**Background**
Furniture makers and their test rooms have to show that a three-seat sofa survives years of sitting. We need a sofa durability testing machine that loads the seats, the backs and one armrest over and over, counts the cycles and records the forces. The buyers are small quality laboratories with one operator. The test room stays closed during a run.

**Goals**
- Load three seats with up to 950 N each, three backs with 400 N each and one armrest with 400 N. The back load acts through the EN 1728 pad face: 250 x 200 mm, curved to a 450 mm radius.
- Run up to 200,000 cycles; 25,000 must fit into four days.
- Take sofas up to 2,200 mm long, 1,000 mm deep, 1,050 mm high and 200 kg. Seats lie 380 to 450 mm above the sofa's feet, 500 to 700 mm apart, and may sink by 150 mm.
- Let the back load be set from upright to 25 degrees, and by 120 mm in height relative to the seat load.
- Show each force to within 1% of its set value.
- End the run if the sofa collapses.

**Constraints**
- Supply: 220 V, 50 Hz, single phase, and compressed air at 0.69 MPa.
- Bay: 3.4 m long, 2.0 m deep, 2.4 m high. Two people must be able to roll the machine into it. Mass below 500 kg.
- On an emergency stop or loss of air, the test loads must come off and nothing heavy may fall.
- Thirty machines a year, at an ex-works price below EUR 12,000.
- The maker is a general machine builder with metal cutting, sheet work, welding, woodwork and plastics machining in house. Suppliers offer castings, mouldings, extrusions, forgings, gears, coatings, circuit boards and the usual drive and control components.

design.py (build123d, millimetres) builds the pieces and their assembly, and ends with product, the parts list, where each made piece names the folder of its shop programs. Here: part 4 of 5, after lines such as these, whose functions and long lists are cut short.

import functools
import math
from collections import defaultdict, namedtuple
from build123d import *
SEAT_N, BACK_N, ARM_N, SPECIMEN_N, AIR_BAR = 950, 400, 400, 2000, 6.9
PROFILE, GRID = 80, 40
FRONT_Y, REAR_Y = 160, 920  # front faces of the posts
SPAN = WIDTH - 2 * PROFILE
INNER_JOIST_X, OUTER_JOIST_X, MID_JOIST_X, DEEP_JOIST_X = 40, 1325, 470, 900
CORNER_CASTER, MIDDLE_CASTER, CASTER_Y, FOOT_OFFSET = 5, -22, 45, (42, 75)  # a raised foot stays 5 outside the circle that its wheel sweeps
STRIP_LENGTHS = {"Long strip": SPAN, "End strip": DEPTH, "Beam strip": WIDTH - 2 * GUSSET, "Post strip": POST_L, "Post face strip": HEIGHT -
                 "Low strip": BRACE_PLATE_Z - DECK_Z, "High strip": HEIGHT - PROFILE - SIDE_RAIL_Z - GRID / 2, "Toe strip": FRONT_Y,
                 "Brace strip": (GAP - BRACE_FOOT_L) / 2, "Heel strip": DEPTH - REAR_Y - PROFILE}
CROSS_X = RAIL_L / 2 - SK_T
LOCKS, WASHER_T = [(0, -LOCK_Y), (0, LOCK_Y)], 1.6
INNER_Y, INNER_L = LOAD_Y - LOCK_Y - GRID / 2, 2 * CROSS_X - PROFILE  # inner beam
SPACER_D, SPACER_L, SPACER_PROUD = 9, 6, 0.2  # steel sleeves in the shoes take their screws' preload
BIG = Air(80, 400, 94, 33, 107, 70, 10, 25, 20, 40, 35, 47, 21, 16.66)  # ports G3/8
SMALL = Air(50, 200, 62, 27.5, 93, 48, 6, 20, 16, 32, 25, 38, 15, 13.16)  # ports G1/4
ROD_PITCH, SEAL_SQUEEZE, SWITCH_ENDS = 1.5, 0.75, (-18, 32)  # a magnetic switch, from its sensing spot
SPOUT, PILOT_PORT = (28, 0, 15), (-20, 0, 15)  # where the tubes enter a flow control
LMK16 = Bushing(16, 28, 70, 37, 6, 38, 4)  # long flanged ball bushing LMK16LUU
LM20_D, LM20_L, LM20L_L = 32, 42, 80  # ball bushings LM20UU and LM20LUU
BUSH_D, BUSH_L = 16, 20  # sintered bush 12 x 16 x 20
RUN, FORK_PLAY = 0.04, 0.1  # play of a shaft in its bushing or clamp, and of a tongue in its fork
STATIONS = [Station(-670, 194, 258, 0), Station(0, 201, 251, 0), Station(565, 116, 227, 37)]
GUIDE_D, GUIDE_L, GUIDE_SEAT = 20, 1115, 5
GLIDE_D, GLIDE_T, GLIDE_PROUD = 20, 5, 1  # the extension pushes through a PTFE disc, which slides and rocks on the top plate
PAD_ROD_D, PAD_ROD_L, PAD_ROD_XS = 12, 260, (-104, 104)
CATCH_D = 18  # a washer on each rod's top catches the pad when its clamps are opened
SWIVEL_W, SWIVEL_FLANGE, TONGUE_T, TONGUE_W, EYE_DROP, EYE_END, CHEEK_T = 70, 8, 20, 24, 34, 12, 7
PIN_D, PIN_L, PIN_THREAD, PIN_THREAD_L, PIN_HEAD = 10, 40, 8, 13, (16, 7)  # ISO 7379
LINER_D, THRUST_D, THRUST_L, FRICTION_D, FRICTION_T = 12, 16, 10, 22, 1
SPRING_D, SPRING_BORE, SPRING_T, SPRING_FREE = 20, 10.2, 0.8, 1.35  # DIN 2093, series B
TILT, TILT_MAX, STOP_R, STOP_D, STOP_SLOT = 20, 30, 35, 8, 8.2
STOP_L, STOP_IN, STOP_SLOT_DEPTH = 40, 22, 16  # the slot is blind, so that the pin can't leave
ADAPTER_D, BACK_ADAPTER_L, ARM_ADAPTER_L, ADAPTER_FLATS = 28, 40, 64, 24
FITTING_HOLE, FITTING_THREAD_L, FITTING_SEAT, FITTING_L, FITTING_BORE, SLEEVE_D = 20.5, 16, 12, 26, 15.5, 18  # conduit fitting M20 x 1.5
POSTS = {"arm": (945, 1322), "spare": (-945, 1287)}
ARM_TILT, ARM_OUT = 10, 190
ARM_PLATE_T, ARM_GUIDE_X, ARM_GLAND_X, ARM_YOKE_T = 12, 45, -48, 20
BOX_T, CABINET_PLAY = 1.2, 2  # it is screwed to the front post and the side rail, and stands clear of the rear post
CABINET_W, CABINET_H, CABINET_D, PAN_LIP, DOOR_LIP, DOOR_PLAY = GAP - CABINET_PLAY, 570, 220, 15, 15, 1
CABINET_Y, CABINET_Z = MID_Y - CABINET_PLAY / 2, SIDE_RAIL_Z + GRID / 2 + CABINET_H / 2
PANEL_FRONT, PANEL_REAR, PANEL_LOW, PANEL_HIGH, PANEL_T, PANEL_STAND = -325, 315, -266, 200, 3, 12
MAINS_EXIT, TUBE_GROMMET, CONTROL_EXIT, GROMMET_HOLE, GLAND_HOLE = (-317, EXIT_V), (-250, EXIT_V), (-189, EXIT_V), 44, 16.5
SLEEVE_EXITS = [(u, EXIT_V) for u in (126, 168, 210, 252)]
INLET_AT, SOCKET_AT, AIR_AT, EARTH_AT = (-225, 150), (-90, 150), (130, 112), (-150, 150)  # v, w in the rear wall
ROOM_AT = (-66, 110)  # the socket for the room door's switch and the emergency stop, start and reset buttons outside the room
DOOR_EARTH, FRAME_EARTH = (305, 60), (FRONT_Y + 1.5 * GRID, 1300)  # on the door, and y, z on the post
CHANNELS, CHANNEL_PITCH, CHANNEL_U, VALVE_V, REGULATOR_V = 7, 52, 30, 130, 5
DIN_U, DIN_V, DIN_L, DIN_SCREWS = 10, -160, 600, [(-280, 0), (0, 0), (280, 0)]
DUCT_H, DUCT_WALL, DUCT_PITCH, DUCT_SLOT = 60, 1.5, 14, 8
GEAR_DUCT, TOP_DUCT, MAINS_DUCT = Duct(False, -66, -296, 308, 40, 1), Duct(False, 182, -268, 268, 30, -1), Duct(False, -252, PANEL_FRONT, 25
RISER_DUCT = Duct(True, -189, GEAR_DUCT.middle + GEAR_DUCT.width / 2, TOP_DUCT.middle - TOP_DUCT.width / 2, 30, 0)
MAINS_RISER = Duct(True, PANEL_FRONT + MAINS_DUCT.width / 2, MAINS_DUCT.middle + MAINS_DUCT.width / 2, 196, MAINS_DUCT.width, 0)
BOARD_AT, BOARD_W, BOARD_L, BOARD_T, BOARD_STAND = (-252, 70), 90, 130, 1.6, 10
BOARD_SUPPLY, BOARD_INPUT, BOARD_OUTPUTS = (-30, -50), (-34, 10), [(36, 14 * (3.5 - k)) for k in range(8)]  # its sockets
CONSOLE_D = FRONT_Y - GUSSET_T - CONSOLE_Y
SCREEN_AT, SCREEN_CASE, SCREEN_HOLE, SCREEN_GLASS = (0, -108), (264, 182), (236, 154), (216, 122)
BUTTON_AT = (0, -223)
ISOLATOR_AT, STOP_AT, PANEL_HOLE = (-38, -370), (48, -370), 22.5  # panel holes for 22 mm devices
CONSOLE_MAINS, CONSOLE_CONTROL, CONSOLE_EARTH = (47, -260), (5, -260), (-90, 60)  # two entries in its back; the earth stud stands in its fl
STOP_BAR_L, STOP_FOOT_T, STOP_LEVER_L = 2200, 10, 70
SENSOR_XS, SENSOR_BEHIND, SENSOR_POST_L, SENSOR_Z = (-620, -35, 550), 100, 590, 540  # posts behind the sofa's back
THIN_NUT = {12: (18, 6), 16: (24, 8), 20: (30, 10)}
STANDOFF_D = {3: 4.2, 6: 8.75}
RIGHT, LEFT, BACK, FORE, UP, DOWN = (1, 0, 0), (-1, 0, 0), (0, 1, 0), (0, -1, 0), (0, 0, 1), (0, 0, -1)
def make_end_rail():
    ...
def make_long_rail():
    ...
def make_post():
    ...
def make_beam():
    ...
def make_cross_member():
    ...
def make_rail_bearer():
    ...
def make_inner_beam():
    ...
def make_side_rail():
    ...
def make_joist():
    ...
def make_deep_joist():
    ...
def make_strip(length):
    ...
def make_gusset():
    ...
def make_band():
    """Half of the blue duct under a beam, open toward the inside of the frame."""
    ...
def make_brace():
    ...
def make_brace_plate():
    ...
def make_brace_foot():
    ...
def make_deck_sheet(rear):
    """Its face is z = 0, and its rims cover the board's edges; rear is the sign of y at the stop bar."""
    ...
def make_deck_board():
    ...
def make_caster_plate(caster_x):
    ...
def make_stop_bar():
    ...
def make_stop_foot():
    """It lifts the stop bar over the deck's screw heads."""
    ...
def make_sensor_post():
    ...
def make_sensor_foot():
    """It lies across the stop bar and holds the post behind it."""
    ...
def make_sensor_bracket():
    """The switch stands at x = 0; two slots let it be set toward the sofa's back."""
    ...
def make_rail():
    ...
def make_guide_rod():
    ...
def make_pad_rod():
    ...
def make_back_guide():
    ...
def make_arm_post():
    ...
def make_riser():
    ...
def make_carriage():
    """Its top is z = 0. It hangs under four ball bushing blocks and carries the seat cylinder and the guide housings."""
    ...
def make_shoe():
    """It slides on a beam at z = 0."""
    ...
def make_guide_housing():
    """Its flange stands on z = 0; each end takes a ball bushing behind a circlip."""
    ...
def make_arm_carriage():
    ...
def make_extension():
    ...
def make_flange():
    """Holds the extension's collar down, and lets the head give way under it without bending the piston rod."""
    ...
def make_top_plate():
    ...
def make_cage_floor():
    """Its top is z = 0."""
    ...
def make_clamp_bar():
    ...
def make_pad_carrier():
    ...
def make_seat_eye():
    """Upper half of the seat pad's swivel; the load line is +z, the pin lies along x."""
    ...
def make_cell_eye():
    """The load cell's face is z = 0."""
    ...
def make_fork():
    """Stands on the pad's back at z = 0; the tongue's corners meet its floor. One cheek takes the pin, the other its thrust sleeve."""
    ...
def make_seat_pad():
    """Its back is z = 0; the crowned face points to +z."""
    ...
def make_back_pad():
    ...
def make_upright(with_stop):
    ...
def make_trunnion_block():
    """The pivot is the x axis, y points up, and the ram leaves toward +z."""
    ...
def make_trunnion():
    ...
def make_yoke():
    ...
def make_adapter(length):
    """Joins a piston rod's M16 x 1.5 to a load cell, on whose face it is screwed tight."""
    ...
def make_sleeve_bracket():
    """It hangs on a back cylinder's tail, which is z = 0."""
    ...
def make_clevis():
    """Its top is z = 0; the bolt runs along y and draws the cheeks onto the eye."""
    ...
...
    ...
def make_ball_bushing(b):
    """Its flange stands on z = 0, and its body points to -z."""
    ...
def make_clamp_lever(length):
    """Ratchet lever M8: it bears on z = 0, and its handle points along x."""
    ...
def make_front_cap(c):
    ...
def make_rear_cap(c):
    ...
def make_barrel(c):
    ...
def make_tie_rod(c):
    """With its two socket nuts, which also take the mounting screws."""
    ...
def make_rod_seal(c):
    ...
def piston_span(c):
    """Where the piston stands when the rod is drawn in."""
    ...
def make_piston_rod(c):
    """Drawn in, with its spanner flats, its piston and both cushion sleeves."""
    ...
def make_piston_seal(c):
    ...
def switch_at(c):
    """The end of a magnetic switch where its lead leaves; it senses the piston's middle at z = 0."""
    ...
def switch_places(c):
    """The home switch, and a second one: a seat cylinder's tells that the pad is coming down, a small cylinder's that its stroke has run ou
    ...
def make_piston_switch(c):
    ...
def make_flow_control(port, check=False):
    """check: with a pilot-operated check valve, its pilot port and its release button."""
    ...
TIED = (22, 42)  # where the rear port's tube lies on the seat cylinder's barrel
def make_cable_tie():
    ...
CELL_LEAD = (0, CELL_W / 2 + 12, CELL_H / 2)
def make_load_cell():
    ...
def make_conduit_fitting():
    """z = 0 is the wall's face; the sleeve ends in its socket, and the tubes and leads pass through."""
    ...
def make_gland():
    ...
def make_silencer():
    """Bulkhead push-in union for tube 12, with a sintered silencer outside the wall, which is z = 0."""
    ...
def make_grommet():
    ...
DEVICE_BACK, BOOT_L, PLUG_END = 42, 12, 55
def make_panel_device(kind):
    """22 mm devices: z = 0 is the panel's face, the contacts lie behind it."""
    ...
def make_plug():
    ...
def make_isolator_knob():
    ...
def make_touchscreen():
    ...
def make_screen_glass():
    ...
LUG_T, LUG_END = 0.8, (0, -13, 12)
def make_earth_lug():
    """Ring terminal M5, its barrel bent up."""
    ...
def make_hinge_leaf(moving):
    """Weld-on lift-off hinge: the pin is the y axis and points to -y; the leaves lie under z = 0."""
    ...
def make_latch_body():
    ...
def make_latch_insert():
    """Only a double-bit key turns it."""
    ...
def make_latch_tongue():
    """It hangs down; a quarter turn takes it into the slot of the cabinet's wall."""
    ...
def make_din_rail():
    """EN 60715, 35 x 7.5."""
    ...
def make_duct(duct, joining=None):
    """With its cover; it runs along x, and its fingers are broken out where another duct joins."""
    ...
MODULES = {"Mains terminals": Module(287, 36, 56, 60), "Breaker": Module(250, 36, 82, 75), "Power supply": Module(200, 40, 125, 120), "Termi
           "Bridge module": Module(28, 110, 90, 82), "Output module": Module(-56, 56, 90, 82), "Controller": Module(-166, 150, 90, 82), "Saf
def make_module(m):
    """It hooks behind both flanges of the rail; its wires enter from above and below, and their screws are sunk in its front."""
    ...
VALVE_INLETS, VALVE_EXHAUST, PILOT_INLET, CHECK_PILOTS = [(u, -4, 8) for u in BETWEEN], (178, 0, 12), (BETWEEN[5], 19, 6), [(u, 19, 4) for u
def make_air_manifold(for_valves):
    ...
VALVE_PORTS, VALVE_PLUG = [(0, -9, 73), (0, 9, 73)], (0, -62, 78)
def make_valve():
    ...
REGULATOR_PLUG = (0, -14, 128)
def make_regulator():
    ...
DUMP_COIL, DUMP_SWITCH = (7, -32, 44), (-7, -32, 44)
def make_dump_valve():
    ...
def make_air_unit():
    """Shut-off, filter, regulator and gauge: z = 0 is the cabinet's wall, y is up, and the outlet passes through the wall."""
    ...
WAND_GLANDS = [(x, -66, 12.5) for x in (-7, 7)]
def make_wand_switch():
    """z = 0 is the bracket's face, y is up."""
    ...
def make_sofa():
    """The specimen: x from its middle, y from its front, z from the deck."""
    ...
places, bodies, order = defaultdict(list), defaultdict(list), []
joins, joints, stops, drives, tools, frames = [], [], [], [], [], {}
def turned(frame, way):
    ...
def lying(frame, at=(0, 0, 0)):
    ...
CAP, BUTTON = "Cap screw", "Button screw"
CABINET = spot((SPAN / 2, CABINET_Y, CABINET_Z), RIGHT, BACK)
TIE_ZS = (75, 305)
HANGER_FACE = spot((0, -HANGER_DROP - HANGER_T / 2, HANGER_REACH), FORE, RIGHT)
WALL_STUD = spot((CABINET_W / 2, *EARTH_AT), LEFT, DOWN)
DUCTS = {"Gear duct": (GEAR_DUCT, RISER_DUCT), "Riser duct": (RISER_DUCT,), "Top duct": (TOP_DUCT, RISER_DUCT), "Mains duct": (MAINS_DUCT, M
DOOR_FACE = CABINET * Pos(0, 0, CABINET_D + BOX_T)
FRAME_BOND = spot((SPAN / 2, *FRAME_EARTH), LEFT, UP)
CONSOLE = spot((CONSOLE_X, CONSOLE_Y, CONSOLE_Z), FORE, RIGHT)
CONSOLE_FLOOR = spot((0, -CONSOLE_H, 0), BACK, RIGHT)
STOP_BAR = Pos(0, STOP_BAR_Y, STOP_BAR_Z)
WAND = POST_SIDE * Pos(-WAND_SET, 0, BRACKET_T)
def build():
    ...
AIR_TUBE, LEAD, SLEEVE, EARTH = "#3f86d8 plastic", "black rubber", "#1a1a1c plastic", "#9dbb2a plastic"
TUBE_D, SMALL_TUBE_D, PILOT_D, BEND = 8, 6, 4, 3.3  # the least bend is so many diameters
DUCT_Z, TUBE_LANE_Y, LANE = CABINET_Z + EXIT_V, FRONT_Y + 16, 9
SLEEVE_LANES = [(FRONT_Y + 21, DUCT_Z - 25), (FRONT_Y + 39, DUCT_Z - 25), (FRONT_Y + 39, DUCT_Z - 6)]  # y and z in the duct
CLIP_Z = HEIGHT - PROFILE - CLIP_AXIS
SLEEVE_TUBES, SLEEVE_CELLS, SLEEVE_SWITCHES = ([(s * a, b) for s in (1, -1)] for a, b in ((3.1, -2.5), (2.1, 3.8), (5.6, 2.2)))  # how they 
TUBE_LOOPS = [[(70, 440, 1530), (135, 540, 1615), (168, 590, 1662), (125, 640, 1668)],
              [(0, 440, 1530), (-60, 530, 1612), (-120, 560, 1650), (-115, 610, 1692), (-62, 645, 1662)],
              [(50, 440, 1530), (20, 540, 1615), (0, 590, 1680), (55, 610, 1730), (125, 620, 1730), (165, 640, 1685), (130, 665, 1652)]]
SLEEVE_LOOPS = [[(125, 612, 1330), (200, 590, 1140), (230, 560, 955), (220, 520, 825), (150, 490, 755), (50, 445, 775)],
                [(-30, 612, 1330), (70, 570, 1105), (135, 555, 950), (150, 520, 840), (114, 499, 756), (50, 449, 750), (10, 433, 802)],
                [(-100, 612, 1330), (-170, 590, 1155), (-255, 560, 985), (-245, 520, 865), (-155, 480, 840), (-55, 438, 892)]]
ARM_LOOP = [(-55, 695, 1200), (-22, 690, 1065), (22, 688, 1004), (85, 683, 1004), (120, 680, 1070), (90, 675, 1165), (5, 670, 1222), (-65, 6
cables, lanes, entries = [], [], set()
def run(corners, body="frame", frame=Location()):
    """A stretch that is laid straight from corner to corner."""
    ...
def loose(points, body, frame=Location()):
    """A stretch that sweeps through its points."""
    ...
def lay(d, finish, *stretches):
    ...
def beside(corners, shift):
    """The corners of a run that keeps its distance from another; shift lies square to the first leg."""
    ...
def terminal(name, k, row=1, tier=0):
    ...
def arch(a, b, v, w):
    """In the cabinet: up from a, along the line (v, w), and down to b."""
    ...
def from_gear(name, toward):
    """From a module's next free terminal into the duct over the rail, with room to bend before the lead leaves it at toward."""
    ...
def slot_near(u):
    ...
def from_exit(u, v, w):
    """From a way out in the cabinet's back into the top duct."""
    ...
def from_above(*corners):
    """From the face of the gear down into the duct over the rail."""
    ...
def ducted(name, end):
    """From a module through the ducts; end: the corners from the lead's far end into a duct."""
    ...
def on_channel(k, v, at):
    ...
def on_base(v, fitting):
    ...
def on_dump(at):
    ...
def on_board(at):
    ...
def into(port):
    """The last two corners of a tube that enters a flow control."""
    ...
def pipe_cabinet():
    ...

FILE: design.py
def wire_cabinet():
    """The 24 V and signal leads."""
    for k, socket in enumerate(BOARD_OUTPUTS[:CHANNELS]):
        coil, b, w = on_channel(k, VALVE_V, VALVE_PLUG), on_board(socket), 120 + 3 * k
        lay(3, LEAD, run([coil, (*coil[:2], w), (b[0] + 40, coil[1], w), (*b[:2], w), b], frame=CABINET))
        u, v, w = on_channel(k, REGULATOR_V, REGULATOR_PLUG)
        lay(4, LEAD, ducted("Output module", from_above((u, v, w), (u, v, w + 16))))
    (u, v, w), b, middle = on_dump(DUMP_COIL), on_board(BOARD_OUTPUTS[-1]), GEAR_DUCT.middle
    lay(3, LEAD, run([(u, v, w), (u, middle, w), (RISER_DUCT.middle, middle, w), (RISER_DUCT.middle, b[1], w), (*b[:2], w), b], frame=CABINET))
    u, v, w = on_dump(DUMP_SWITCH)
    lay(3, LEAD, ducted("Controller", [(u, v, w), (u, middle, w)]))
    for name, socket, w in (("Controller", BOARD_INPUT, 62), ("Safety relay", BOARD_SUPPLY, 50)):
        b = on_board(socket)
        lay(4, LEAD, ducted(name, [b, (*b[:2], w), (slot_near(b[0]), middle, w)]))
    fed = ("Bridge module", "Output module", "Controller", "Safety relay")
    for a, b in [("Power supply", "Terminal row"), *[("Terminal row", name) for name in fed], ("Safety relay", "Controller"), ("Controller", "Output module"), ("Controller", "Bridge module")]:
        lay(4, LEAD, ducted(b, from_gear(a, MODULES[b].u)))


def wire_mains():
    """The 220 V leads and the earth bonds."""
    under, over = (lambda name, k, tier, row=row: terminal(name, k, row, tier) for row in (-1, 1))
    back, b = CABINET_W / 2 - DEVICE_BACK - BOOT_L, under("Mains terminals", 0, 2)
    lay(7, LEAD, run([(back, *INLET_AT), (back - 29, *INLET_AT), (b[0], INLET_AT[0], b[2]), b], frame=CABINET))
    for a, b, v in ((over("Mains terminals", 1, 0), over("Breaker", 0, 0), DIN_V + 58), (under("Breaker", 0, 2), under("Power supply", -1, 2), MAINS_DUCT.middle)):
        lay(4, LEAD, run([a, (a[0], v, a[2]), (b[0], v, b[2]), b], frame=CABINET))
    a, b, lane = under("Mains terminals", 1, 2), under("Power supply", 0, 2), MAINS_DUCT.middle - 7
    lay(3, EARTH, run([a, (a[0], lane, a[2]), (b[0], lane, b[2]), b], frame=CABINET))
    # One cable of five cores takes the mains to the main switch and back, and the earth to the console
    a, (u, v), lane = under("Mains terminals", 2, 1), MAINS_EXIT, MAINS_DUCT.middle - 5
    x, _, z = lying(CONSOLE, (*CONSOLE_MAINS, 0))
    lay(9, LEAD, run([a, (a[0], lane, a[2]), (u, lane, a[2]), (u, v, a[2])], frame=CABINET), run([(x, CABINET_Y + u, DUCT_Z), (x, CABINET_Y + u, z)]),
        run([(*CONSOLE_MAINS, -80), (*ISOLATOR_AT, -80), (*ISOLATOR_AT, -DEVICE_BACK)], frame=CONSOLE))
    lug, (x, y) = Vector(lying(CONSOLE_FLOOR, Vector(*CONSOLE_EARTH, BOX_T) + LUG_END)), ISOLATOR_AT
    lay(3, EARTH, run([(x - 7, y + 3, -DEVICE_BACK), (x - 7, y + 3, -66), (lug.X, y + 3, lug.Z), lug], frame=CONSOLE))
    lug, b = lying(WALL_STUD, Vector(0, 0, BOX_T) + LUG_END), over("Mains terminals", 2, 2)
    lay(3, EARTH, run([lug, (b[0], *lug[1:]), (b[0], b[1] + 22, b[2]), b], frame=CABINET))
    (u, v, w), b = lying(CABINET.inverse() * DOOR_FACE * Rot(180, 0, 0), Vector(*DOOR_EARTH, BOX_T) + LUG_END), over("Mains terminals", 0, 2)
    lay(3, EARTH, run([(u, v, w), (u, v, w - 20), (u, v - 60, w - 20)], "door", CABINET), loose([(u, v - 120, w - 22), (u - 22, v - 145, w - 35)], "door", CABINET),
        run([(b[0], v - 105, 140), (b[0], b[1] + 22, 120), (b[0], b[1] + 22, b[2]), b], frame=CABINET))
    a, (u, v), (x, y, z), clear = under("Mains terminals", 1, 0), TUBE_GROMMET, lying(FRAME_BOND, LUG_END), SPAN / 2 - 28
    lane, riser, low = MAINS_DUCT.middle + 4, MAINS_RISER.middle + 4, DUCT_Z - 16
    lay(3, EARTH, run([a, (a[0], lane, a[2]), (riser, lane, a[2]), (riser, v - 16, a[2]), (u, v - 16, a[2])], frame=CABINET),
        run([(clear, CABINET_Y + u, low), (clear, CABINET_Y + u, z), (clear, y, z), (x, y, z)]))


def wire_console():
    """The 24 V leads cross to the console in a sleeve of their own."""
    (u, v), (x, y, z) = CONTROL_EXIT, lying(CONSOLE, (*CONSOLE_CONTROL, -CONSOLE_D - FITTING_SEAT))
    lay(SLEEVE_D, SLEEVE, run([(u, v, -FITTING_SEAT)], frame=CABINET), run([(x, CABINET_Y + u, DUCT_Z), (x, CABINET_Y + u, z), (x, y, z)]))
    behind = lambda at: (*at, -DEVICE_BACK)
    ends = [("Controller", (0, 4), (40, SCREEN_AT[1] - 40, -34)), ("Controller", (-3.5, -2), behind(BUTTON_AT)), ("Safety relay", (3.5, -2), behind(STOP_AT))]
    for name, (a, b), end in ends:
        lay(4, LEAD, ducted(name, from_exit(u + a, v + b, -FITTING_SEAT)))
        at = CONSOLE_CONTROL[0] + a, CONSOLE_CONTROL[1] + b
        lay(4, LEAD, run([(*at, -CONSOLE_D - FITTING_SEAT), (*at, -92), (*end[:2], -72), end], frame=CONSOLE))


def wire_seat(n, st):
    """Both tubes, the holding valve's pilot tube and both switch leads: from the cabinet along the front duct, then in a loop to the cylinder."""
    body, carriage = f"shift {n}", frames[f"shift {n}"]
    (u, v), loop, (front, rear) = TUBE_GROMMET, TUBE_LOOPS[n - 1], frames[f"seat {n} ports"]
    leave = st.x + loop[0][0]
    way = [(SPAN / 2, CABINET_Y + u, DUCT_Z), (SPAN / 2 - 50, CABINET_Y + u, DUCT_Z), (SPAN / 2 - 150, TUBE_LANE_Y, DUCT_Z), (leave, TUBE_LANE_Y, DUCT_Z), (leave, FRONT_Y + 160, DUCT_Z)]
    (hx, hy, hz), (x, y, z) = (lying(carriage.inverse() * frames[f"seat {n}"] * place, switch_at(BIG)) for place in switch_places(BIG))
    side, pilot = math.copysign(1, loop[-1][0]), [lying(front, Vector(PILOT_PORT) - (reach, 0, 0)) for reach in (26, 0)]
    lines = [(TUBE_D, -LANE, 0, loose([(TIED[0] + 42 * side, -82, 62)], body, carriage) + run([(TIED[0], -TIED[1], TIE_ZS[0] + 20), (TIED[0], -TIED[1], TIE_ZS[1] + 20)], body, carriage) + run(into(rear), body)),
             (TUBE_D, 0, 0, loose([(84, -78, 64)] if side > 0 else [(5, -118, 100), (50, -110, 92), (66, -87, 58)], body, carriage) + run(into(front), body)),
             (PILOT_D, 7, 0, loose([(45, -104, 72), (-25, -94, 58)] if side > 0 else [(-52, -88, 60)], body, carriage) + run(pilot, body)),
             (3, 11, -2, loose([(x + 30 * side, -72, 62)], body, carriage) + run([(x, y, TIE_ZS[0] + 25), (x, y, z)], body, carriage)),
             (3, 11, 2, run([(58 * side, -50, 48), (58 * side, 50, 48), (24 * side, 38.5, 54), (24 * side, 38.5, hz - 70), (hx, hy, hz - 25), (hx, hy, hz)], body, carriage))]
    for k, (d, a, b, end) in enumerate(lines):
        hole = (u + a, v + b + LANE * (n - 2), 0)
        port = on_channel(n - 1, VALVE_V, VALVE_PORTS[k]) if d == TUBE_D else on_base(VALVE_V, CHECK_PILOTS[n - 1])
        inside = ducted("Controller", from_exit(*hole)) if d < PILOT_D else arch(port, hole, hole[1], 118 + 18 * (n - 1) + 9 * k if d == TUBE_D else 95 + 5 * n)
        lay(d, LEAD if d < PILOT_D else AIR_TUBE, inside[:-1], run(beside(way, (0, a, hole[1] - v))[1:]), loose(loop, body, Pos(st.x, -a, b - a / 2)), end)


def wire_exit(k, channel, cells):
    """Inside the cabinet: the two tubes, the load cells' leads and the two switch leads of one sleeve."""
    u, v = SLEEVE_EXITS[k]
    for j, (port, (a, b)) in enumerate(zip(VALVE_PORTS, SLEEVE_TUBES)):
        lay(SMALL_TUBE_D, AIR_TUBE, arch(on_channel(channel, VALVE_V, port), (u - a, v - b, -FITTING_SEAT), v - b, 114 + 14 * k + 7 * j))
    for d, name, lines in ((4, "Bridge module", SLEEVE_CELLS[:cells]), (3, "Controller", SLEEVE_SWITCHES)):
        for a, b in lines:
            lay(d, LEAD, ducted(name, from_exit(u - a, v - b, -FITTING_SEAT)))
    return Vector(lying(CABINET, (u, v, -FITTING_SEAT)))


def wire_head(n, st):
    tilt, tail, (front, rear) = f"tilt {n}", frames[f"tail {n}"], frames[f"back {n} ports"]
    start, loop, (lane_y, lane_z) = wire_exit(4 - n, n + 2, 2), SLEEVE_LOOPS[n - 1], SLEEVE_LANES[n - 1]
    turn, leave, high = start.X - 164 - 22 * (3 - n), st.x + loop[0][0], SLEEVE_LANES[-1][1]
    dip = [(turn - 90, lane_y, high), (turn - 170, lane_y, lane_z), (leave + 170, lane_y, lane_z), (leave + 90, lane_y, high)] * (lane_z < high)
    duct = [start, (turn, start.Y, start.Z), (turn, lane_y, high), *dip, (leave, lane_y, high), (leave, INNER_Y - 190, high), (leave, INNER_Y - 80, CLIP_Z), (leave, INNER_Y + 62, CLIP_Z)]
    lay(SLEEVE_D, SLEEVE, run(duct), loose(loop[:2], "frame", Pos(st.x, 0)), loose(loop[2:], f"seat {n}", Pos(st.x, 0)), run([(0, 0, FITTING_L + 20), (0, 0, FITTING_SEAT)], tilt, tail * HANGER_FACE))
    # Tubes and leads fan out of the sleeve's fitting
    out = lambda at, by: run([(*at, FITTING_SEAT), (*at, -FITTING_THREAD_L - by)], tilt, tail * HANGER_FACE)
    port_y, length = SMALL.side / 2 + SPOUT[2], SMALL.body + SMALL.stroke
    lay(SMALL_TUBE_D, LEAD, out(SLEEVE_TUBES[0], 22), run([(58, -45, 16), (58, port_y, SMALL.cap / 2)], tilt, tail), run(into(rear)[1:], tilt))
    lay(SMALL_TUBE_D, LEAD, out(SLEEVE_TUBES[1], 22), run([(-54, -45, 16), (-54, port_y, 30), (0, port_y, 110)], tilt, tail), run(into(front)[1:], tilt))
    for at, place, s in zip(SLEEVE_SWITCHES, switch_places(SMALL), (1, -1)):
        x, y, z = lying(Pos(0, 0, length) * place, switch_at(SMALL))
        lay(3, LEAD, out(at, 12), run([(44 * s, -58, 28), (44 * s, -20, 60), (44 * s, y, z + 16 * s), (x, y, z + 16 * s), (x, y, z)], tilt, tail))
    plug = lambda cell: run([Vector(CELL_LEAD) + (0, 16, 0), CELL_LEAD], cell, frames[cell + " cell"])
    over = lambda at: out(at, 16) + run([(2 * at[0], -64, 58), (2 * at[0], -100, 58)], tilt, tail)
    lay(4, LEAD, over(SLEEVE_CELLS[0]), loose([(0, -165, 66), (0, -255, 118)], tilt, tail),
        loose([(0, -150, 172), (0, -96, 225), (0, -92, length - 10), (0, -88, length + 60)], f"back {n}", tail), plug(f"back {n}"))
    lay(4, LEAD, over(SLEEVE_CELLS[1]), loose([(-35, -225, 30), (-35, -160, -70), (-15, -95, -62)], f"seat {n}", frames[f"cage {n}"]), plug(f"seat {n}"))


def wire_arm():
    unit, start, x = frames["arm tilt"], wire_exit(0, CHANNELS - 1, 1), POSTS["arm"][0]
    top = run([start, start - (54, 0, 0), (start.X - 144, start.Y, CLIP_Z), (CROSS_X - GRID, start.Y, CLIP_Z)]) + run([(x + ARM_LOOP[0][0] - 30, start.Y, CLIP_Z)], "arm shift")
    lay(SLEEVE_D, SLEEVE, top, loose(ARM_LOOP, "arm tilt", Pos(x, 0)), run([(ARM_GLAND_X, 0, -70), (ARM_GLAND_X, 0, -FITTING_SEAT)], "arm tilt", unit))
    (front, rear), port_y = frames["arm ports"], -SMALL.side / 2 - SPOUT[2]
    out = lambda at, z: [(ARM_GLAND_X + at[0], at[1], -FITTING_SEAT), (ARM_GLAND_X + at[0], at[1], z)]
    lay(SMALL_TUBE_D, LEAD, run([*out(SLEEVE_TUBES[1], 38), (-54, port_y, 38), (-54, port_y, -SMALL.cap / 2)], "arm tilt", unit), run(into(front)[1:], "arm tilt"))
    lay(SMALL_TUBE_D, LEAD, run([*out(SLEEVE_TUBES[0], 48), (-24, -62, 48), (-24, -62, -110), (0, port_y, -190)], "arm tilt", unit), run(into(rear)[1:], "arm tilt"))
    for at, place, s in zip(SLEEVE_SWITCHES[::-1], switch_places(SMALL), (1, -1)):
        (x, y, z), lane, high = lying(frames["arm tilt"].inverse() * frames["arm"] * place, switch_at(SMALL)), -14 - 2 * s, 62 + 4 * s
        lay(3, LEAD, run([*out(at, high), (lane, -72, high), (lane, -72, z + 24 * s + 70 * (s > 0)), (x, y, z + 24 * s), (x, y, z)], "arm tilt", unit))
    lay(4, LEAD, run(out(SLEEVE_CELLS[1], 40), "arm tilt", unit), loose([(-30, 12, 130), (-38, 12, 240), (-62, 4, 310)], "arm", unit), run([Vector(CELL_LEAD) + (0, 18, 0), CELL_LEAD], "arm", frames["arm cell"]))


def wire_sensors():
    """The damage switches lie in series; their lead runs behind the stop bar and over the base to its plug."""
    def down(x, k):
        gland, y = lying(Pos(x, 0) * WAND, WAND_GLANDS[k]), GRID + 4 + 8 * k
        return [gland, (*gland[:2], gland[2] - 30), (gland[0], y, 60), (gland[0], y, -10)]

    for a, b in zip(SENSOR_XS, SENSOR_XS[1:]):
        lay(6, LEAD, run(down(a, 1) + down(b, 0)[::-1], "stop bar", STOP_BAR))
    last, (gx, gy, gz) = down(SENSOR_XS[-1], 1), lying(CABINET, (CABINET_W / 2 + PLUG_END, *SOCKET_AT))
    lay(6, LEAD, run([*last, (DEEP_JOIST_X + PROFILE, *last[-1][1:])], "stop bar", STOP_BAR),
        loose([(1090, 1500, 200), (1200, 1555, 194), (1350, 1520, 194), (1425, 1400, 188), (1470, 1250, 185), (gx, gy + 80, 260)], "frame"), run([(gx, gy + 42, 450), (gx, gy + 42, gz), (gx, gy, gz)]))
    lay(4, LEAD, ducted("Controller", from_above((CABINET_W / 2 - DEVICE_BACK, *SOCKET_AT), (245, *SOCKET_AT))))


def wire_room():
    """The room door's switch, the emergency stop outside and the reset button go to the safety relay, the start button to the controller."""
    v, w = ROOM_AT
    for name, u, aside in (("Safety relay", 231, 4), ("Controller", 217, -4)):
        lay(4, LEAD, ducted(name, from_above((CABINET_W / 2 - DEVICE_BACK, v, w + aside), (u, v, w + aside))))


def wiring():
    pipe_cabinet()
    wire_cabinet()
    wire_mains()
    wire_console()
    for n, st in enumerate(STATIONS):
        wire_seat(n + 1, st)
        wire_head(n + 1, st)
    wire_arm()
    wire_sensors()
    wire_room()
    return cables


# ======================================================================== Product
EXTRUDED, PLATE, STEEL, SHEET, SHAFT, TURNED, ACETAL = "aluminium 6063-T6", "aluminium 6061-T6", "mild steel S235", "steel DC01", "hardened shaft steel", "steel C45", "acetal (POM)"
STAINLESS = "stainless steel 304"
ANODISED, BLUE, GREY, ZINC, BLACK, PLASTIC = "aluminium", "#2b66a8 paint", "#8b9493 paint", "zinc steel", "#202022 paint", "black plastic"
SEAT_CYLINDER, SMALL_CYLINDER = "air cylinder SC80 x 400 with two magnetic switches", "air cylinder SC50 x 200 with two magnetic switches"
VALVES = "valve terminal, seven 5/2 solenoid valves 24 V 3 W, spring return, external pilot, 0 to 0.7 MPa, ducted exhaust"
REGULATORS = "regulator manifold, seven relieving proportional regulators 24 V 3 W, 0.005 to 0.9 MPa, ducted exhaust"
CASTER, LATCH, CONNECTOR = "swivel castor 63 mm, 120 kg", "quarter-turn cam latch 22 mm for a double-bit key", "plug and panel socket 22 mm, four poles, 24 V"
TOUCHSCREEN = "touchscreen 10.1 inch, 24 V 8 W"
shapes = {}


def copies(name, shape):
    shapes[name] = shape
    return [place * shape for place in places[name]]


def made(folder, material, finish):
    return {"folder": folder, "material": material, "finish": finish}


def bought(name, finish=None, grams=None, **more):
    return {"bought": name, **({"finish": finish, "grams": grams} if finish else {}), **more}


def wiring_duct(name):
    duct = DUCTS[name][0]
    length = duct.end - duct.start
    return bought(f"self-adhesive slotted wiring duct {duct.width} x {DUCT_H} with cover, {length:.0f} long", "grey plastic", round(0.4 * length), material="PVC")


def with_threads(pieces):
    """Adds the standard screws, and each piece's threads."""
    for name, shape in shapes.items():
        if name.startswith((CAP, BUTTON)):
            pieces[name] = bought("ISO4762 " + name.split()[-1]) if name.startswith(CAP) else {**bought("ISO7380 " + name.split()[-1]), "finish": ZINC}
        elif shape.threads and "finish" in pieces[name]:
            pieces[name]["threads"] = shape.threads
    return pieces


def rated_loads():
    push = lambda pad_name, newtons, axis: {"on": pad_name, "newtons": newtons, "way": turned(frames[axis], DOWN)}
    return [push("Seat pad-2", SEAT_N, "seat 2"), push("Back pad-2", BACK_N, "back 2"), push("Arm pad-1", ARM_N, "arm")]


def air_flows():
    """From a rear flow control to the room behind the piston."""
    return [{"of": "air", "bar": AIR_BAR, "in": lying(frames[name + " ports"][1], Vector(SPOUT) - (3, 0, 0)), "out": lying(frames[name], (0, 0, piston_span(c)[0] + 30)), "bore": 4}
            for name, c in (("seat 2", BIG), ("arm", SMALL))]


def work_show():
    level_out = STATIONS[1].out + STATIONS[1].cage
    seats = lambda sunk: {f"seat {n + 1}": level_out - st.out - st.cage - st.drop + sunk for n, st in enumerate(STATIONS)}
    backs = lambda out: {f"back {n + 1}": out for n in range(len(STATIONS))}
    return [{"move": {**seats(-140), "arm": -ARM_OUT}, "seconds": 0.9}, {"move": {**seats(15), "arm height": 175}, "seconds": 1},
            {"move": {**backs(150), "arm shift": -165}, "seconds": 0.9}, {"move": {"arm": -10}, "seconds": 0.9},
            {"move": {**backs(0), "arm": -ARM_OUT}, "seconds": 1}, {"move": seats(-140), "seconds": 1}]


if __name__ == "__main__":
    build()
    assembly = Compound(children=[
        *copies("End rail", make_end_rail()),  # End rail
        *copies("Long rail", make_long_rail()),  # Long rail
        *copies("Post", make_post()),  # Post
        *copies("Beam", make_beam()),  # Beam
        *copies("Cross member", make_cross_member()),  # Cross member
        *copies("Rail bearer", make_rail_bearer()),  # Rail bearer
        *copies("Inner beam", make_inner_beam()),  # Inner beam
        *copies("Sensor post", make_sensor_post()),  # Sensor post
        *copies("Side rail", make_side_rail()),  # Side rail
        *copies("Joist", make_joist()),  # Joist
        *copies("Deep joist", make_deep_joist()),  # Deep joist
        *copies("Stop bar", make_stop_bar()),  # Stop bar
        *copies("Long strip", make_strip(STRIP_LENGTHS["Long strip"])),  # Long strip
        *copies("End strip", make_strip(STRIP_LENGTHS["End strip"])),  # End strip
        *copies("Beam strip", make_strip(STRIP_LENGTHS["Beam strip"])),  # Beam strip
        *copies("Post strip", make_strip(STRIP_LENGTHS["Post strip"])),  # Post strip
        *copies("Post face strip", make_strip(STRIP_LENGTHS["Post face strip"])),  # Post face strip
        *copies("Low strip", make_strip(STRIP_LENGTHS["Low strip"])),  # Low strip
        *copies("High strip", make_strip(STRIP_LENGTHS["High strip"])),  # High strip
        *copies("Toe strip", make_strip(STRIP_LENGTHS["Toe strip"])),  # Toe strip
        *copies("Brace strip", make_strip(STRIP_LENGTHS["Brace strip"])),  # Brace strip
        *copies("Heel strip", make_strip(STRIP_LENGTHS["Heel strip"])),  # Heel strip
        *copies("Gusset", make_gusset()),  # Gusset
        *copies("Band", make_band()),  # Band
        *copies("Brace", make_brace()),  # Brace
        *copies("Brace plate", make_brace_plate()),  # Brace plate
        *copies("Brace foot", make_brace_foot()),  # Brace foot
        *copies("Left deck sheet", make_deck_sheet(1)),  # Left deck sheet
        *copies("Right deck sheet", make_deck_sheet(-1)),  # Right deck sheet
        *copies("Deck board", make_deck_board()),  # Deck board
        *copies("Corner plate", make_caster_plate(CORNER_CASTER)),  # Corner plate
        *copies("Middle plate", make_caster_plate(MIDDLE_CASTER)),  # Middle plate
        *copies("Stop foot", make_stop_foot()),  # Stop foot
        *copies("Sensor bracket", make_sensor_bracket()),  # Sensor bracket
        *copies("Sleeve bracket", make_sleeve_bracket()),  # Sleeve bracket
        *copies("Rail", make_rail()),  # Rail
        *copies("Guide rod", make_guide_rod()),  # Guide rod
        *copies("Pad rod", make_pad_rod()),  # Pad rod
        *copies("Back guide", make_back_guide()),  # Back guide
        *copies("Arm post", make_arm_post()),  # Arm post
        *copies("Sensor foot", make_sensor_foot()),  # Sensor foot
        *copies("Riser", make_riser()),  # Riser
        *copies("Carriage", make_carriage()),  # Carriage
        *copies("Guide housing", make_guide_housing()),  # Guide housing
        *copies("Arm carriage", make_arm_carriage()),  # Arm carriage
        *copies("Flange", make_flange()),  # Flange
        *copies("Top plate", make_top_plate()),  # Top plate
        *copies("Cage floor", make_cage_floor()),  # Cage floor
        *copies("Clamp bar", make_clamp_bar()),  # Clamp bar
        *copies("Pad carrier", make_pad_carrier()),  # Pad carrier
        *copies("Cell eye", make_cell_eye()),  # Cell eye
        *copies("Fork", make_fork()),  # Fork
        *copies("Yoke", make_yoke()),  # Yoke
        *copies("Clevis", make_clevis()),  # Clevis
        *copies("Arm eye", make_arm_eye()),  # Arm eye
        *copies("Arm plate", make_arm_plate()),  # Arm plate
        *copies("Arm yoke", make_arm_yoke()),  # Arm yoke
        *copies("Upright", make_upright(False)),  # Upright
        *copies("Stop upright", make_upright(True)),  # Stop upright
        *copies("Shoe", make_shoe()),  # Shoe
        *copies("Trunnion block", make_trunnion_block()),  # Trunnion block
        *copies("Seat eye", make_seat_eye()),  # Seat eye
        *copies("Black fork", make_fork()),  # Black fork
        *copies("Extension", make_extension()),  # Extension
        *copies("Trunnion", make_trunnion()),  # Trunnion
        *copies("Back adapter", make_adapter(BACK_ADAPTER_L)),  # Back adapter
        *copies("Arm adapter", make_adapter(ARM_ADAPTER_L)),  # Arm adapter
        *copies("Seat pad", make_seat_pad()),  # Seat pad
        *copies("Back pad", make_back_pad()),  # Back pad
        *copies("Arm pad", make_arm_pad()),  # Arm pad
        *copies("Cabinet shell", make_cabinet_shell()),  # Cabinet shell
        *copies("Cabinet floor", make_cabinet_pan(True)),  # Cabinet floor
        *copies("Cabinet roof", make_cabinet_pan(False)),  # Cabinet roof
        *copies("Door", make_door()),  # Door
        *copies("Panel", make_panel()),  # Panel
        *copies("Driver board", make_driver_board()),  # Driver board
        *copies("Console", make_console()),  # Console
        *copies("Console back", make_console_back()),  # Console back
        *copies("Bezel", make_bezel()),  # Bezel
        *copies("Slot nut M8", make_slot_nut(8)),  # Slot nut M8
        *copies("Slot nut M6", make_slot_nut(6)),  # Slot nut M6
        *copies("Slot nut M5", make_slot_nut(5)),  # Slot nut M5
        *copies("End plate", make_end_plate()),  # End plate
        *copies("End cap", make_end_cap(PROFILE, PROFILE)),  # End cap
        *copies("Flat end cap", make_end_cap(GRID, PROFILE)),  # Flat end cap
        *copies("Small end cap", make_end_cap(GRID, GRID)),  # Small end cap
        *copies("Rail plug", make_rail_plug()),  # Rail plug
        *copies("Spacer sleeve", make_pin(SPACER_D, 0, SPACER_L, 6.2)),  # Spacer sleeve
        *copies("Caster top", make_caster_top()),  # Caster top
        *copies("Caster fork", make_caster_fork()),  # Caster fork
        *copies("Caster wheel", make_caster_wheel()),  # Caster wheel
        *copies("Foot", make_foot()),  # Foot
        *copies("Shaft support", make_shaft_support()),  # Shaft support
        *copies("Flange support", make_flange_support()),  # Flange support
        *copies("Bushing block", make_bushing_block()),  # Bushing block
        *copies("Guide bushing", make_pin(LM20_D, 0, LM20_L, GUIDE_D + RUN)),  # Guide bushing
        *copies("Long guide bushing", make_pin(LM20_D, 0, LM20L_L, GUIDE_D + RUN)),  # Long guide bushing
        *copies("Circlip", make_circlip()),  # Circlip
        *copies("Back bushing", make_ball_bushing(LMK16)),  # Back bushing
        *copies("Bronze bush", make_pin(BUSH_D + 0.04, 0, BUSH_L, PAD_ROD_D + RUN)),  # Bronze bush
        *copies("Glide disc", make_pin(GLIDE_D - RUN, 0, GLIDE_T)),  # Glide disc
        *copies("Swivel bush", make_pin(LINER_D + 0.04, 0, TONGUE_T, PIN_D + 0.02)),  # Swivel bush
        *copies("Thrust sleeve", make_pin(THRUST_D - RUN, 0, THRUST_L, PIN_D + 0.02)),  # Thrust sleeve
        *copies("Friction washer", make_pin(FRICTION_D, 0, FRICTION_T, PIN_D + 0.1)),  # Friction washer
        *copies("Disc spring", make_disc_spring()),  # Disc spring
        *copies("Shoulder screw", make_shoulder_screw()),  # Shoulder screw
        *copies("Catch washer", make_pin(CATCH_D, 0, WASHER_T, 6.4)),  # Catch washer
        *copies("Clamp lever", make_clamp_lever(40)),  # Clamp lever
        *copies("Stop lever", make_clamp_lever(STOP_LEVER_L)),  # Stop lever
        *copies("Seat barrel", make_barrel(BIG)),  # Seat barrel
        *copies("Seat front cap", make_front_cap(BIG)),  # Seat front cap
        *copies("Seat rear cap", make_rear_cap(BIG)),  # Seat rear cap
        *copies("Seat tie rod", make_tie_rod(BIG)),  # Seat tie rod
        *copies("Seat rod seal", make_rod_seal(BIG)),  # Seat rod seal
        *copies("Seat switch", make_piston_switch(BIG)),  # Seat switch
        *copies("Seat piston rod", make_piston_rod(BIG)),  # Seat piston rod
        *copies("Seat piston seal", make_piston_seal(BIG)),  # Seat piston seal
        *copies("Small barrel", make_barrel(SMALL)),  # Small barrel
        *copies("Small front cap", make_front_cap(SMALL)),  # Small front cap
        *copies("Small rear cap", make_rear_cap(SMALL)),  # Small rear cap
        *copies("Small tie rod", make_tie_rod(SMALL)),  # Small tie rod
        *copies("Small rod seal", make_rod_seal(SMALL)),  # Small rod seal
        *copies("Small switch", make_piston_switch(SMALL)),  # Small switch
        *copies("Small piston rod", make_piston_rod(SMALL)),  # Small piston rod
        *copies("Small piston seal", make_piston_seal(SMALL)),  # Small piston seal
        *copies("Seat flow control", make_flow_control(BIG.port)),  # Seat flow control
        *copies("Holding valve", make_flow_control(BIG.port, True)),  # Holding valve
        *copies("Small flow control", make_flow_control(SMALL.port)),  # Small flow control
        *copies("Cable tie", make_cable_tie()),  # Cable tie
        *copies("Load cell", make_load_cell()),  # Load cell
        *copies("Conduit fitting", make_conduit_fitting()),  # Conduit fitting
        *copies("Cable gland", make_gland()),  # Cable gland
        *copies("Silencer", make_silencer()),  # Silencer
        *copies("Grommet", make_grommet()),  # Grommet
        *copies("Red button", make_panel_device("button")),  # Red button
        *copies("Emergency stop", make_panel_device("mushroom")),  # Emergency stop
        *copies("Isolator", make_panel_device("isolator")),  # Isolator
        *copies("Isolator knob", make_isolator_knob()),  # Isolator knob
        *copies("Mains inlet", make_panel_device("inlet")),  # Mains inlet
        *copies("Sensor socket", make_panel_device("socket")),  # Sensor socket
        *copies("Sensor plug", make_plug()),  # Sensor plug
        *copies("Room socket", make_panel_device("socket")),  # Room socket
        *copies("Ring nut M22", make_nut(22, 27, 5, 1)),  # Ring nut M22
        *copies("Touchscreen", make_touchscreen()),  # Touchscreen
        *copies("Screen glass", make_screen_glass()),  # Screen glass
        *copies("Earth lug", make_earth_lug()),  # Earth lug

        *copies("Hinge leaf", make_hinge_leaf(False)),  # Hinge leaf
        *copies("Door leaf", make_hinge_leaf(True)),  # Door leaf
        *copies("Latch body", make_latch_body()),  # Latch body
        *copies("Latch insert", make_latch_insert()),  # Latch insert
        *copies("Latch tongue", make_latch_tongue()),  # Latch tongue
        *copies("DIN rail", make_din_rail()),  # DIN rail
        *copies("Gear duct", make_duct(*DUCTS["Gear duct"])),  # Gear duct
        *copies("Riser duct", make_duct(*DUCTS["Riser duct"])),  # Riser duct
        *copies("Top duct", make_duct(*DUCTS["Top duct"])),  # Top duct
        *copies("Mains duct", make_duct(*DUCTS["Mains duct"])),  # Mains duct
        *copies("Mains riser", make_duct(*DUCTS["Mains riser"])),  # Mains riser
        *copies("Mains terminals", make_module(MODULES["Mains terminals"])),  # Mains terminals
        *copies("Breaker", make_module(MODULES["Breaker"])),  # Breaker
        *copies("Power supply", make_module(MODULES["Power supply"])),  # Power supply
        *copies("Terminal row", make_module(MODULES["Terminal row"])),  # Terminal row
        *copies("Bridge module", make_module(MODULES["Bridge module"])),  # Bridge module
        *copies("Output module", make_module(MODULES["Output module"])),  # Output module
        *copies("Controller", make_module(MODULES["Controller"])),  # Controller
        *copies("Safety relay", make_module(MODULES["Safety relay"])),  # Safety relay
        *copies("Valve base", make_air_manifold(True)),  # Valve base
        *copies("Valve", make_valve()),  # Valve
        *copies("Regulator base", make_air_manifold(False)),  # Regulator base
        *copies("Regulator", make_regulator()),  # Regulator
        *copies("Dump valve", make_dump_valve()),  # Dump valve
        *copies("Air unit", make_air_unit()),  # Air unit
        *copies("Wand switch", make_wand_switch()),  # Wand switch
        *copies("Sofa", make_sofa()),  # Sofa
        *copies("Stop pin", make_pin(STOP_D, 0, STOP_L)),  # Stop pin
        *copies("Earth stud", make_pin(5, 0, 16)),  # Earth stud
        *copies("Standoff M6", make_pin(STANDOFF_D[6], 0, PANEL_STAND, 6)),  # Standoff M6
        *copies("Standoff M3", make_pin(STANDOFF_D[3], 0, BOARD_STAND, 3)),  # Standoff M3
        *copies("Washer M8", make_pin(16, 0, WASHER_T, 8.4)),  # Washer M8
        *copies("Sleeve clip", make_sleeve_clip()),  # Sleeve clip
        *copies("Clinch nut M4", make_clinch_nut(4)),  # Clinch nut M4
        *copies("Clinch nut M5", make_clinch_nut(5)),  # Clinch nut M5
        *copies("Nut M5", make_nut(5, 8, 4.7)),  # Nut M5
        *copies("Lock nut M8", make_lock_nut()),  # Lock nut M8
        *copies("Thin nut M12", make_nut(12, *THIN_NUT[12])),  # Thin nut M12
        *copies("Thin nut M16", make_nut(16, *THIN_NUT[16], ROD_PITCH)),  # Thin nut M16
        *copies("Thin nut M20", make_nut(20, *THIN_NUT[20], ROD_PITCH)),  # Thin nut M20
        *copies("Button screw M4x6", make_button_screw(4, 6)),  # Button screw M4x6
        *copies("Button screw M4x12", make_button_screw(4, 12)),  # Button screw M4x12
        *copies("Button screw M5x8", make_button_screw(5, 8)),  # Button screw M5x8
        *copies("Button screw M5x10", make_button_screw(5, 10)),  # Button screw M5x10
        *copies("Button screw M6x10", make_button_screw(6, 10)),  # Button screw M6x10
        *copies("Button screw M6x12", make_button_screw(6, 12)),  # Button screw M6x12
        *copies("Button screw M6x16", make_button_screw(6, 16)),  # Button screw M6x16
        *copies("Button screw M6x20", make_button_screw(6, 20)),  # Button screw M6x20
        *copies("Button screw M8x16", make_button_screw(8, 16)),  # Button screw M8x16
        *copies("Button screw M8x20", make_button_screw(8, 20)),  # Button screw M8x20
        *copies("Button screw M8x25", make_button_screw(8, 25)),  # Button screw M8x25
        *copies("Cap screw M3x6", make_cap_screw(3, 6)),  # Cap screw M3x6
        *copies("Cap screw M4x10", make_cap_screw(4, 10)),  # Cap screw M4x10
        *copies("Cap screw M5x12", make_cap_screw(5, 12)),  # Cap screw M5x12
        *copies("Cap screw M5x20", make_cap_screw(5, 20)),  # Cap screw M5x20
        *copies("Cap screw M5x25", make_cap_screw(5, 25)),  # Cap screw M5x25
        *copies("Cap screw M5x35", make_cap_screw(5, 35)),  # Cap screw M5x35
        *copies("Cap screw M6x12", make_cap_screw(6, 12)),  # Cap screw M6x12
        *copies("Cap screw M6x20", make_cap_screw(6, 20)),  # Cap screw M6x20
        *copies("Cap screw M6x25", make_cap_screw(6, 25)),  # Cap screw M6x25
        *copies("Cap screw M6x30", make_cap_screw(6, 30)),  # Cap screw M6x30
        *copies("Cap screw M8x20", make_cap_screw(8, 20)),  # Cap screw M8x20
        *copies("Cap screw M8x25", make_cap_screw(8, 25)),  # Cap screw M8x25
        *copies("Cap screw M8x30", make_cap_screw(8, 30)),  # Cap screw M8x30
        *copies("Cap screw M8x40", make_cap_screw(8, 40)),  # Cap screw M8x40
        *copies("Cap screw M10x30", make_cap_screw(10, 30)),  # Cap screw M10x30
        *copies("Cap screw M12x20", make_cap_screw(12, 20)),  # Cap screw M12x20
        *copies("Cap screw M12x60", make_cap_screw(12, 60)),  # Cap screw M12x60
    ])

    product = {
        "name": "Three-station sofa durability tester",
        "yearly": 30,
        "pieces": with_threads({
            "End rail": made("end_rail", EXTRUDED, ANODISED),
            "Long rail": made("long_rail", EXTRUDED, ANODISED),
            "Post": made("post", EXTRUDED, ANODISED),
            "Beam": made("beam", EXTRUDED, ANODISED),
            "Cross member": made("cross_member", EXTRUDED, ANODISED),
            "Rail bearer": made("rail_bearer", EXTRUDED, ANODISED),
            "Inner beam": made("inner_beam", EXTRUDED, ANODISED),
            "Sensor post": made("sensor_post", EXTRUDED, ANODISED),
            "Side rail": made("side_rail", EXTRUDED, ANODISED),
            "Joist": made("joist", EXTRUDED, ANODISED),
            "Deep joist": made("deep_joist", EXTRUDED, ANODISED),
            "Stop bar": made("stop_bar", EXTRUDED, ANODISED),
            "Long strip": made("long_strip", "PVC", "#2f6fb8 plastic"),
            "End strip": made("end_strip", "PVC", "#2f6fb8 plastic"),
            "Beam strip": made("beam_strip", "PVC", "#2f6fb8 plastic"),
            "Post strip": made("post_strip", "PVC", "#2f6fb8 plastic"),
            "Post face strip": made("post_face_strip", "PVC", "#2f6fb8 plastic"),
            "Low strip": made("low_strip", "PVC", "#2f6fb8 plastic"),
            "High strip": made("high_strip", "PVC", "#2f6fb8 plastic"),
            "Toe strip": made("toe_strip", "PVC", "#2f6fb8 plastic"),
            "Brace strip": made("brace_strip", "PVC", "#2f6fb8 plastic"),
            "Heel strip": made("heel_strip", "PVC", "#2f6fb8 plastic"),
            "Gusset": made("gusset", STEEL, BLUE),
            "Band": made("band", SHEET, BLUE),
            "Brace": made("brace", STEEL, BLUE),
            "Brace plate": made("brace_plate", STEEL, BLUE),
            "Brace foot": made("brace_foot", STEEL, BLUE),
            "Left deck sheet": made("left_deck_sheet", STAINLESS, "stainless steel"),
            "Right deck sheet": made("right_deck_sheet", STAINLESS, "stainless steel"),
            "Deck board": made("deck_board", "plywood", "plywood"),
            "Corner plate": made("corner_plate", STEEL, BLUE),
            "Middle plate": made("middle_plate", STEEL, BLUE),
            "Stop foot": made("stop_foot", PLATE, ANODISED),
            "Sensor bracket": made("sensor_bracket", SHEET, ZINC),
            "Sleeve bracket": made("sleeve_bracket", SHEET, BLACK),
            "Rail": made("rail", SHAFT, "chrome"),
            "Guide rod": made("guide_rod", SHAFT, "chrome"),
            "Pad rod": made("pad_rod", SHAFT, "chrome"),
            "Back guide": made("back_guide", SHAFT, "chrome"),
            "Arm post": made("arm_post", SHAFT, "chrome"),
            "Sensor foot": made("sensor_foot", PLATE, ANODISED),
            "Riser": made("riser", PLATE, ANODISED),
            "Carriage": made("carriage", PLATE, ANODISED),
            "Guide housing": made("guide_housing", PLATE, ANODISED),
            "Arm carriage": made("arm_carriage", PLATE, ANODISED),
            "Flange": made("flange", PLATE, ANODISED),
            "Top plate": made("top_plate", PLATE, ANODISED),
            "Cage floor": made("cage_floor", PLATE, ANODISED),
            "Clamp bar": made("clamp_bar", PLATE, ANODISED),
            "Pad carrier": made("pad_carrier", PLATE, ANODISED),
            "Cell eye": made("cell_eye", TURNED, ZINC),
            "Fork": made("fork", PLATE, ANODISED),
            "Yoke": made("yoke", PLATE, ANODISED),
            "Clevis": made("clevis", PLATE, ANODISED),
            "Arm eye": made("arm_eye", PLATE, ANODISED),
            "Arm plate": made("arm_plate", PLATE, ANODISED),
            "Arm yoke": made("arm_yoke", PLATE, ANODISED),
            "Upright": made("upright", PLATE, ANODISED),
            "Stop upright": made("stop_upright", PLATE, ANODISED),
            "Shoe": made("shoe", ACETAL, "white plastic"),
            "Trunnion block": made("trunnion_block", PLATE, BLACK),
            "Seat eye": made("seat_eye", PLATE, BLACK),
            "Black fork": made("black_fork", PLATE, BLACK),
            "Extension": made("extension", TURNED, ZINC),
            "Trunnion": made("trunnion", TURNED, ZINC),
            "Back adapter": made("back_adapter", TURNED, ZINC),
            "Arm adapter": made("arm_adapter", TURNED, ZINC),
            "Seat pad": made("seat_pad", ACETAL, PLASTIC),
            "Back pad": made("back_pad", ACETAL, PLASTIC),
            "Arm pad": made("arm_pad", ACETAL, "#4a4a4c plastic"),
            "Cabinet shell": made("cabinet_shell", SHEET, GREY),
            "Cabinet floor": made("cabinet_floor", SHEET, GREY),
            "Cabinet roof": made("cabinet_roof", SHEET, GREY),
            "Door": made("door", SHEET, GREY),
            "Panel": made("panel", "aluminium 5052-H32", "aluminium"),
            "Driver board": made("driver_board", "FR4", "green plastic"),
            "Console": made("console", SHEET, GREY),
            "Console back": made("console_back", SHEET, GREY),
            "Bezel": made("bezel", PLATE, ANODISED),
            "Slot nut M8": bought("roll-in slot nut M8 with spring ball for slot 8", ZINC, 11),
            "Slot nut M6": bought("roll-in slot nut M6 with spring ball for slot 8", ZINC, 12),
            "Slot nut M5": bought("earthing slot nut M5 with spring ball for slot 8", ZINC, 12),
            "End plate": bought("connecting plate M8 for slot 8, 19 x 30", ZINC, 10),
            "End cap": bought("end cap for profile 80 x 80", PLASTIC, 22, material="PA6"),
            "Flat end cap": bought("end cap for profile 40 x 80", PLASTIC, 11, material="PA6"),
            "Small end cap": bought("end cap for profile 40 x 40", PLASTIC, 6, material="PA6"),
            "Rail plug": bought("ribbed tube plug for a bore of 18", "#c8cacc plastic", 3, material="LDPE"),
            "Spacer sleeve": bought("steel spacer sleeve 6.2 x 9 x 6", ZINC, 2),
            "Caster top": bought(CASTER, ZINC, 110),
            "Caster fork": bought(CASTER, ZINC, 150),
            "Caster wheel": bought(CASTER, PLASTIC, 90),
            "Foot": bought("levelling foot M12, 50 mm", ZINC, 190),
            "Shaft support": bought("shaft support clamp SK30", "aluminium", 170),
            "Flange support": bought("flanged shaft support clamp SHF30", "aluminium", 130),
            "Bushing block": bought("linear ball bearing block SC30UU", "aluminium", 735),
            "Guide bushing": bought("linear ball bearing LM20UU, 20 x 32 x 42", "steel", 90),
            "Long guide bushing": bought("linear ball bearing LM20LUU, 20 x 32 x 80", "steel", 180),
            "Circlip": bought("circlip DIN 472, 32 x 1.2", "blackened steel", 2, material="spring steel", flexible=True),
            "Back bushing": bought("flanged linear ball bearing LMK16LUU", "steel", 190),
            "Bronze bush": bought("sintered bronze bush 12 x 16 x 20", "bronze", 12, material="sintered bronze"),
            "Glide disc": bought("slide disc of filled PTFE 20 x 5", "grey plastic", 4, material="PTFE"),
            "Swivel bush": bought("wrapped bush with PTFE lining 10 x 12 x 20", "bronze", 5, material="bronze"),
            "Thrust sleeve": bought("sintered bronze bush 10 x 16 x 10", "bronze", 8, material="sintered bronze"),
            "Friction washer": bought("friction washer 10 x 22 x 1", "bronze", 3, material="sintered bronze"),
            "Disc spring": bought(f"disc spring DIN 2093 B, {SPRING_D} x {SPRING_BORE} x {SPRING_T}, free height {SPRING_FREE}", "blackened steel", 1.5, material="spring steel"),
            "Shoulder screw": bought("shoulder screw ISO 7379, 10 x 40, M8, hardened and ground", "blackened steel", 39),
            "Catch washer": bought("large washer ISO 7093, 6.4 x 18 x 1.6", ZINC, 3),
            "Clamp lever": bought("ratchet clamp lever M8 x 40", "black paint", 85),
            "Stop lever": bought("ratchet clamp lever M8 x 70", "black paint", 95),
            "Seat barrel": bought(SEAT_CYLINDER, "#dfe3e8 paint", 720),
            "Seat front cap": bought(SEAT_CYLINDER, "#34363a paint", 480),
            "Seat rear cap": bought(SEAT_CYLINDER, "#34363a paint", 430),
            "Seat tie rod": bought(SEAT_CYLINDER, ZINC, 300),
            "Seat rod seal": bought(SEAT_CYLINDER, "black rubber", 5, material="rubber NBR"),
            "Seat switch": bought(SEAT_CYLINDER, "#3a4f7a plastic", 20),
            "Seat piston rod": bought(SEAT_CYLINDER, "chrome", 2300),
            "Seat piston seal": bought(SEAT_CYLINDER, "black rubber", 10, material="rubber NBR"),
            "Small barrel": bought(SMALL_CYLINDER, "#dfe3e8 paint", 260),
            "Small front cap": bought(SMALL_CYLINDER, "#34363a paint", 190),
            "Small rear cap": bought(SMALL_CYLINDER, "#34363a paint", 170),
            "Small tie rod": bought(SMALL_CYLINDER, ZINC, 70),
            "Small rod seal": bought(SMALL_CYLINDER, "black rubber", 4, material="rubber NBR"),
            "Small switch": bought(SMALL_CYLINDER, "#3a4f7a plastic", 20),
            "Small piston rod": bought(SMALL_CYLINDER, "chrome", 800),
            "Small piston seal": bought(SMALL_CYLINDER, "black rubber", 6, material="rubber NBR"),
            "Seat flow control": bought("elbow flow control G3/8, tube 8", "nickel", 60),
            "Holding valve": bought("elbow flow control G3/8, tube 8, with pilot-operated check valve and manual release", "nickel", 80),
            "Small flow control": bought("elbow flow control G1/4, tube 6", "nickel", 35),
            "Cable tie": bought("cable tie 4.8 x 370", "white plastic", 2, material="PA6", flexible=True),
            "Load cell": bought("S-type load cell 300 kg, 0.03%, M12, 76 x 51 x 19", "nickel", 400),
            "Conduit fitting": bought("straight fitting M20 x 1.5 for flexible conduit 18", PLASTIC, 12, material="PA6"),
            "Cable gland": bought("GLAND M16"),
            "Silencer": bought("bulkhead push-in union M20 x 1.5 with sintered silencer", "bronze", 70),
            "Grommet": bought("grommet 44 for 1.2 mm sheet", "black rubber", 5, material="rubber"),
            "Red button": bought("push button 22 mm, 24 V, break contact", "#c0281e plastic", 35),
            "Emergency stop": bought("emergency stop button 22 mm, two break contacts", "#c0281e plastic", 60),
            "Isolator": bought("main switch 230 V 16 A, two poles", "#d99a2b plastic", 70),
            "Isolator knob": bought("main switch 230 V 16 A, two poles", "#b81c1c plastic", 15),
            "Mains inlet": bought("mains inlet socket 230 V with earth, fuse 6.3 A and insulating boot", PLASTIC, 45),
            "Sensor socket": bought(CONNECTOR, PLASTIC, 25),
            "Sensor plug": bought(CONNECTOR, PLASTIC, 25),
            "Room socket": bought("panel socket 22 mm, eight poles, 24 V", PLASTIC, 25),
            "Ring nut M22": bought("ring nut M22 x 1", ZINC, 8),
            "Touchscreen": bought(TOUCHSCREEN, "#5c6266 plastic", 900),
            "Screen glass": bought(TOUCHSCREEN, "#d5f0e8 plastic", 100),
            "Earth lug": bought("ring terminal M5", "nickel", 2, material="copper"),
            "Hinge leaf": bought("weld-on lift-off hinge 60 mm, pin half", GREY, 60, material=STEEL),
            "Door leaf": bought("weld-on lift-off hinge 60 mm, socket half", GREY, 20, material=STEEL),
            "Latch body": bought(LATCH, "chrome", 40),
            "Latch insert": bought(LATCH, "chrome", 25),
            "Latch tongue": bought("latch tongue 36 mm, square 8", ZINC, 14),
            "DIN rail": bought("DIN rail 35 x 7.5 x 600", ZINC, 200),
            "Gear duct": wiring_duct("Gear duct"),
            "Riser duct": wiring_duct("Riser duct"),
            "Top duct": wiring_duct("Top duct"),
            "Mains duct": wiring_duct("Mains duct"),
            "Mains riser": wiring_duct("Mains riser"),
            "Mains terminals": bought("terminal blocks 230 V, 2.5 mm2, with earth and warning cover, rail clip", "#e0c020 plastic", 70),
            "Breaker": bought("circuit breaker 230 V 6 A, two poles, rail clip", "white plastic", 220),
            "Power supply": bought("power supply 230 V to 24 V 5 A, rail clip", "aluminium", 600),
            "Terminal row": bought("terminal blocks 24 V, 2.5 mm2, rail clip", "grey plastic", 120),
            "Bridge module": bought("load cell input module, 8 bridges, 24 V 3 W, rail clip", "#3b3f45 plastic", 300),
            "Output module": bought("analogue output module, 8 x 0-10 V, 24 V 3 W, rail clip", "#3b3f45 plastic", 200),
            "Controller": bought("PLC 24 V 10 W, 24 inputs, 16 outputs, rail clip", "#3b3f45 plastic", 650),
            "Safety relay": bought("safety relay 24 V 6 A, two channels, rail clip", "#e0c020 plastic", 200),
            "Valve base": bought(VALVES, "aluminium", 1000),
            "Valve": bought(VALVES, "#c9c3a8 paint", 220),
            "Regulator base": bought(REGULATORS, "aluminium", 1000),
            "Regulator": bought(REGULATORS, "#d8d8d0 plastic", 350),
            "Dump valve": bought("soft-start dump valve 24 V 3 W with pressure switch and ducted exhaust", "grey paint", 450),
            "Air unit": bought("filter regulator G3/8 with shut-off and gauge", "#55595e paint", 600),
            "Wand switch": bought("limit switch with spring wand, 24 V", "#2a6f8f paint", 140),
            "Sofa": bought("three-seat sofa, the specimen", "#1c1c1e plastic", 90000, material="foam", prop=True),
            "Stop pin": bought("hardened dowel pin ISO 8734, 8 x 40", "steel", 16, material="bearing steel 100Cr6"),
            "Earth stud": bought("STUD M5x16"),
            "Standoff M6": bought("STANDOFF M6x12"),
            "Standoff M3": bought("STANDOFF M3x10"),
            "Washer M8": bought("ISO7089 M8"),
            "Sleeve clip": bought("rubber-lined P-clip 18 mm", ZINC, 10),
            "Clinch nut M4": bought("CLINCH M4"),
            "Clinch nut M5": bought("CLINCH M5"),
            "Nut M5": bought("ISO4032 M5"),
            "Lock nut M8": bought("ISO7040 M8"),
            "Thin nut M12": bought("ISO4035 M12"),
            "Thin nut M16": bought("ISO4035 M16x1.5"),
            "Thin nut M20": bought("ISO4035 M20x1.5"),
        }),
        "bodies": dict(bodies),
        "joins": joins,
        "joints": joints,
        "stops": stops,
        "drives": drives,
        "tools": tools,
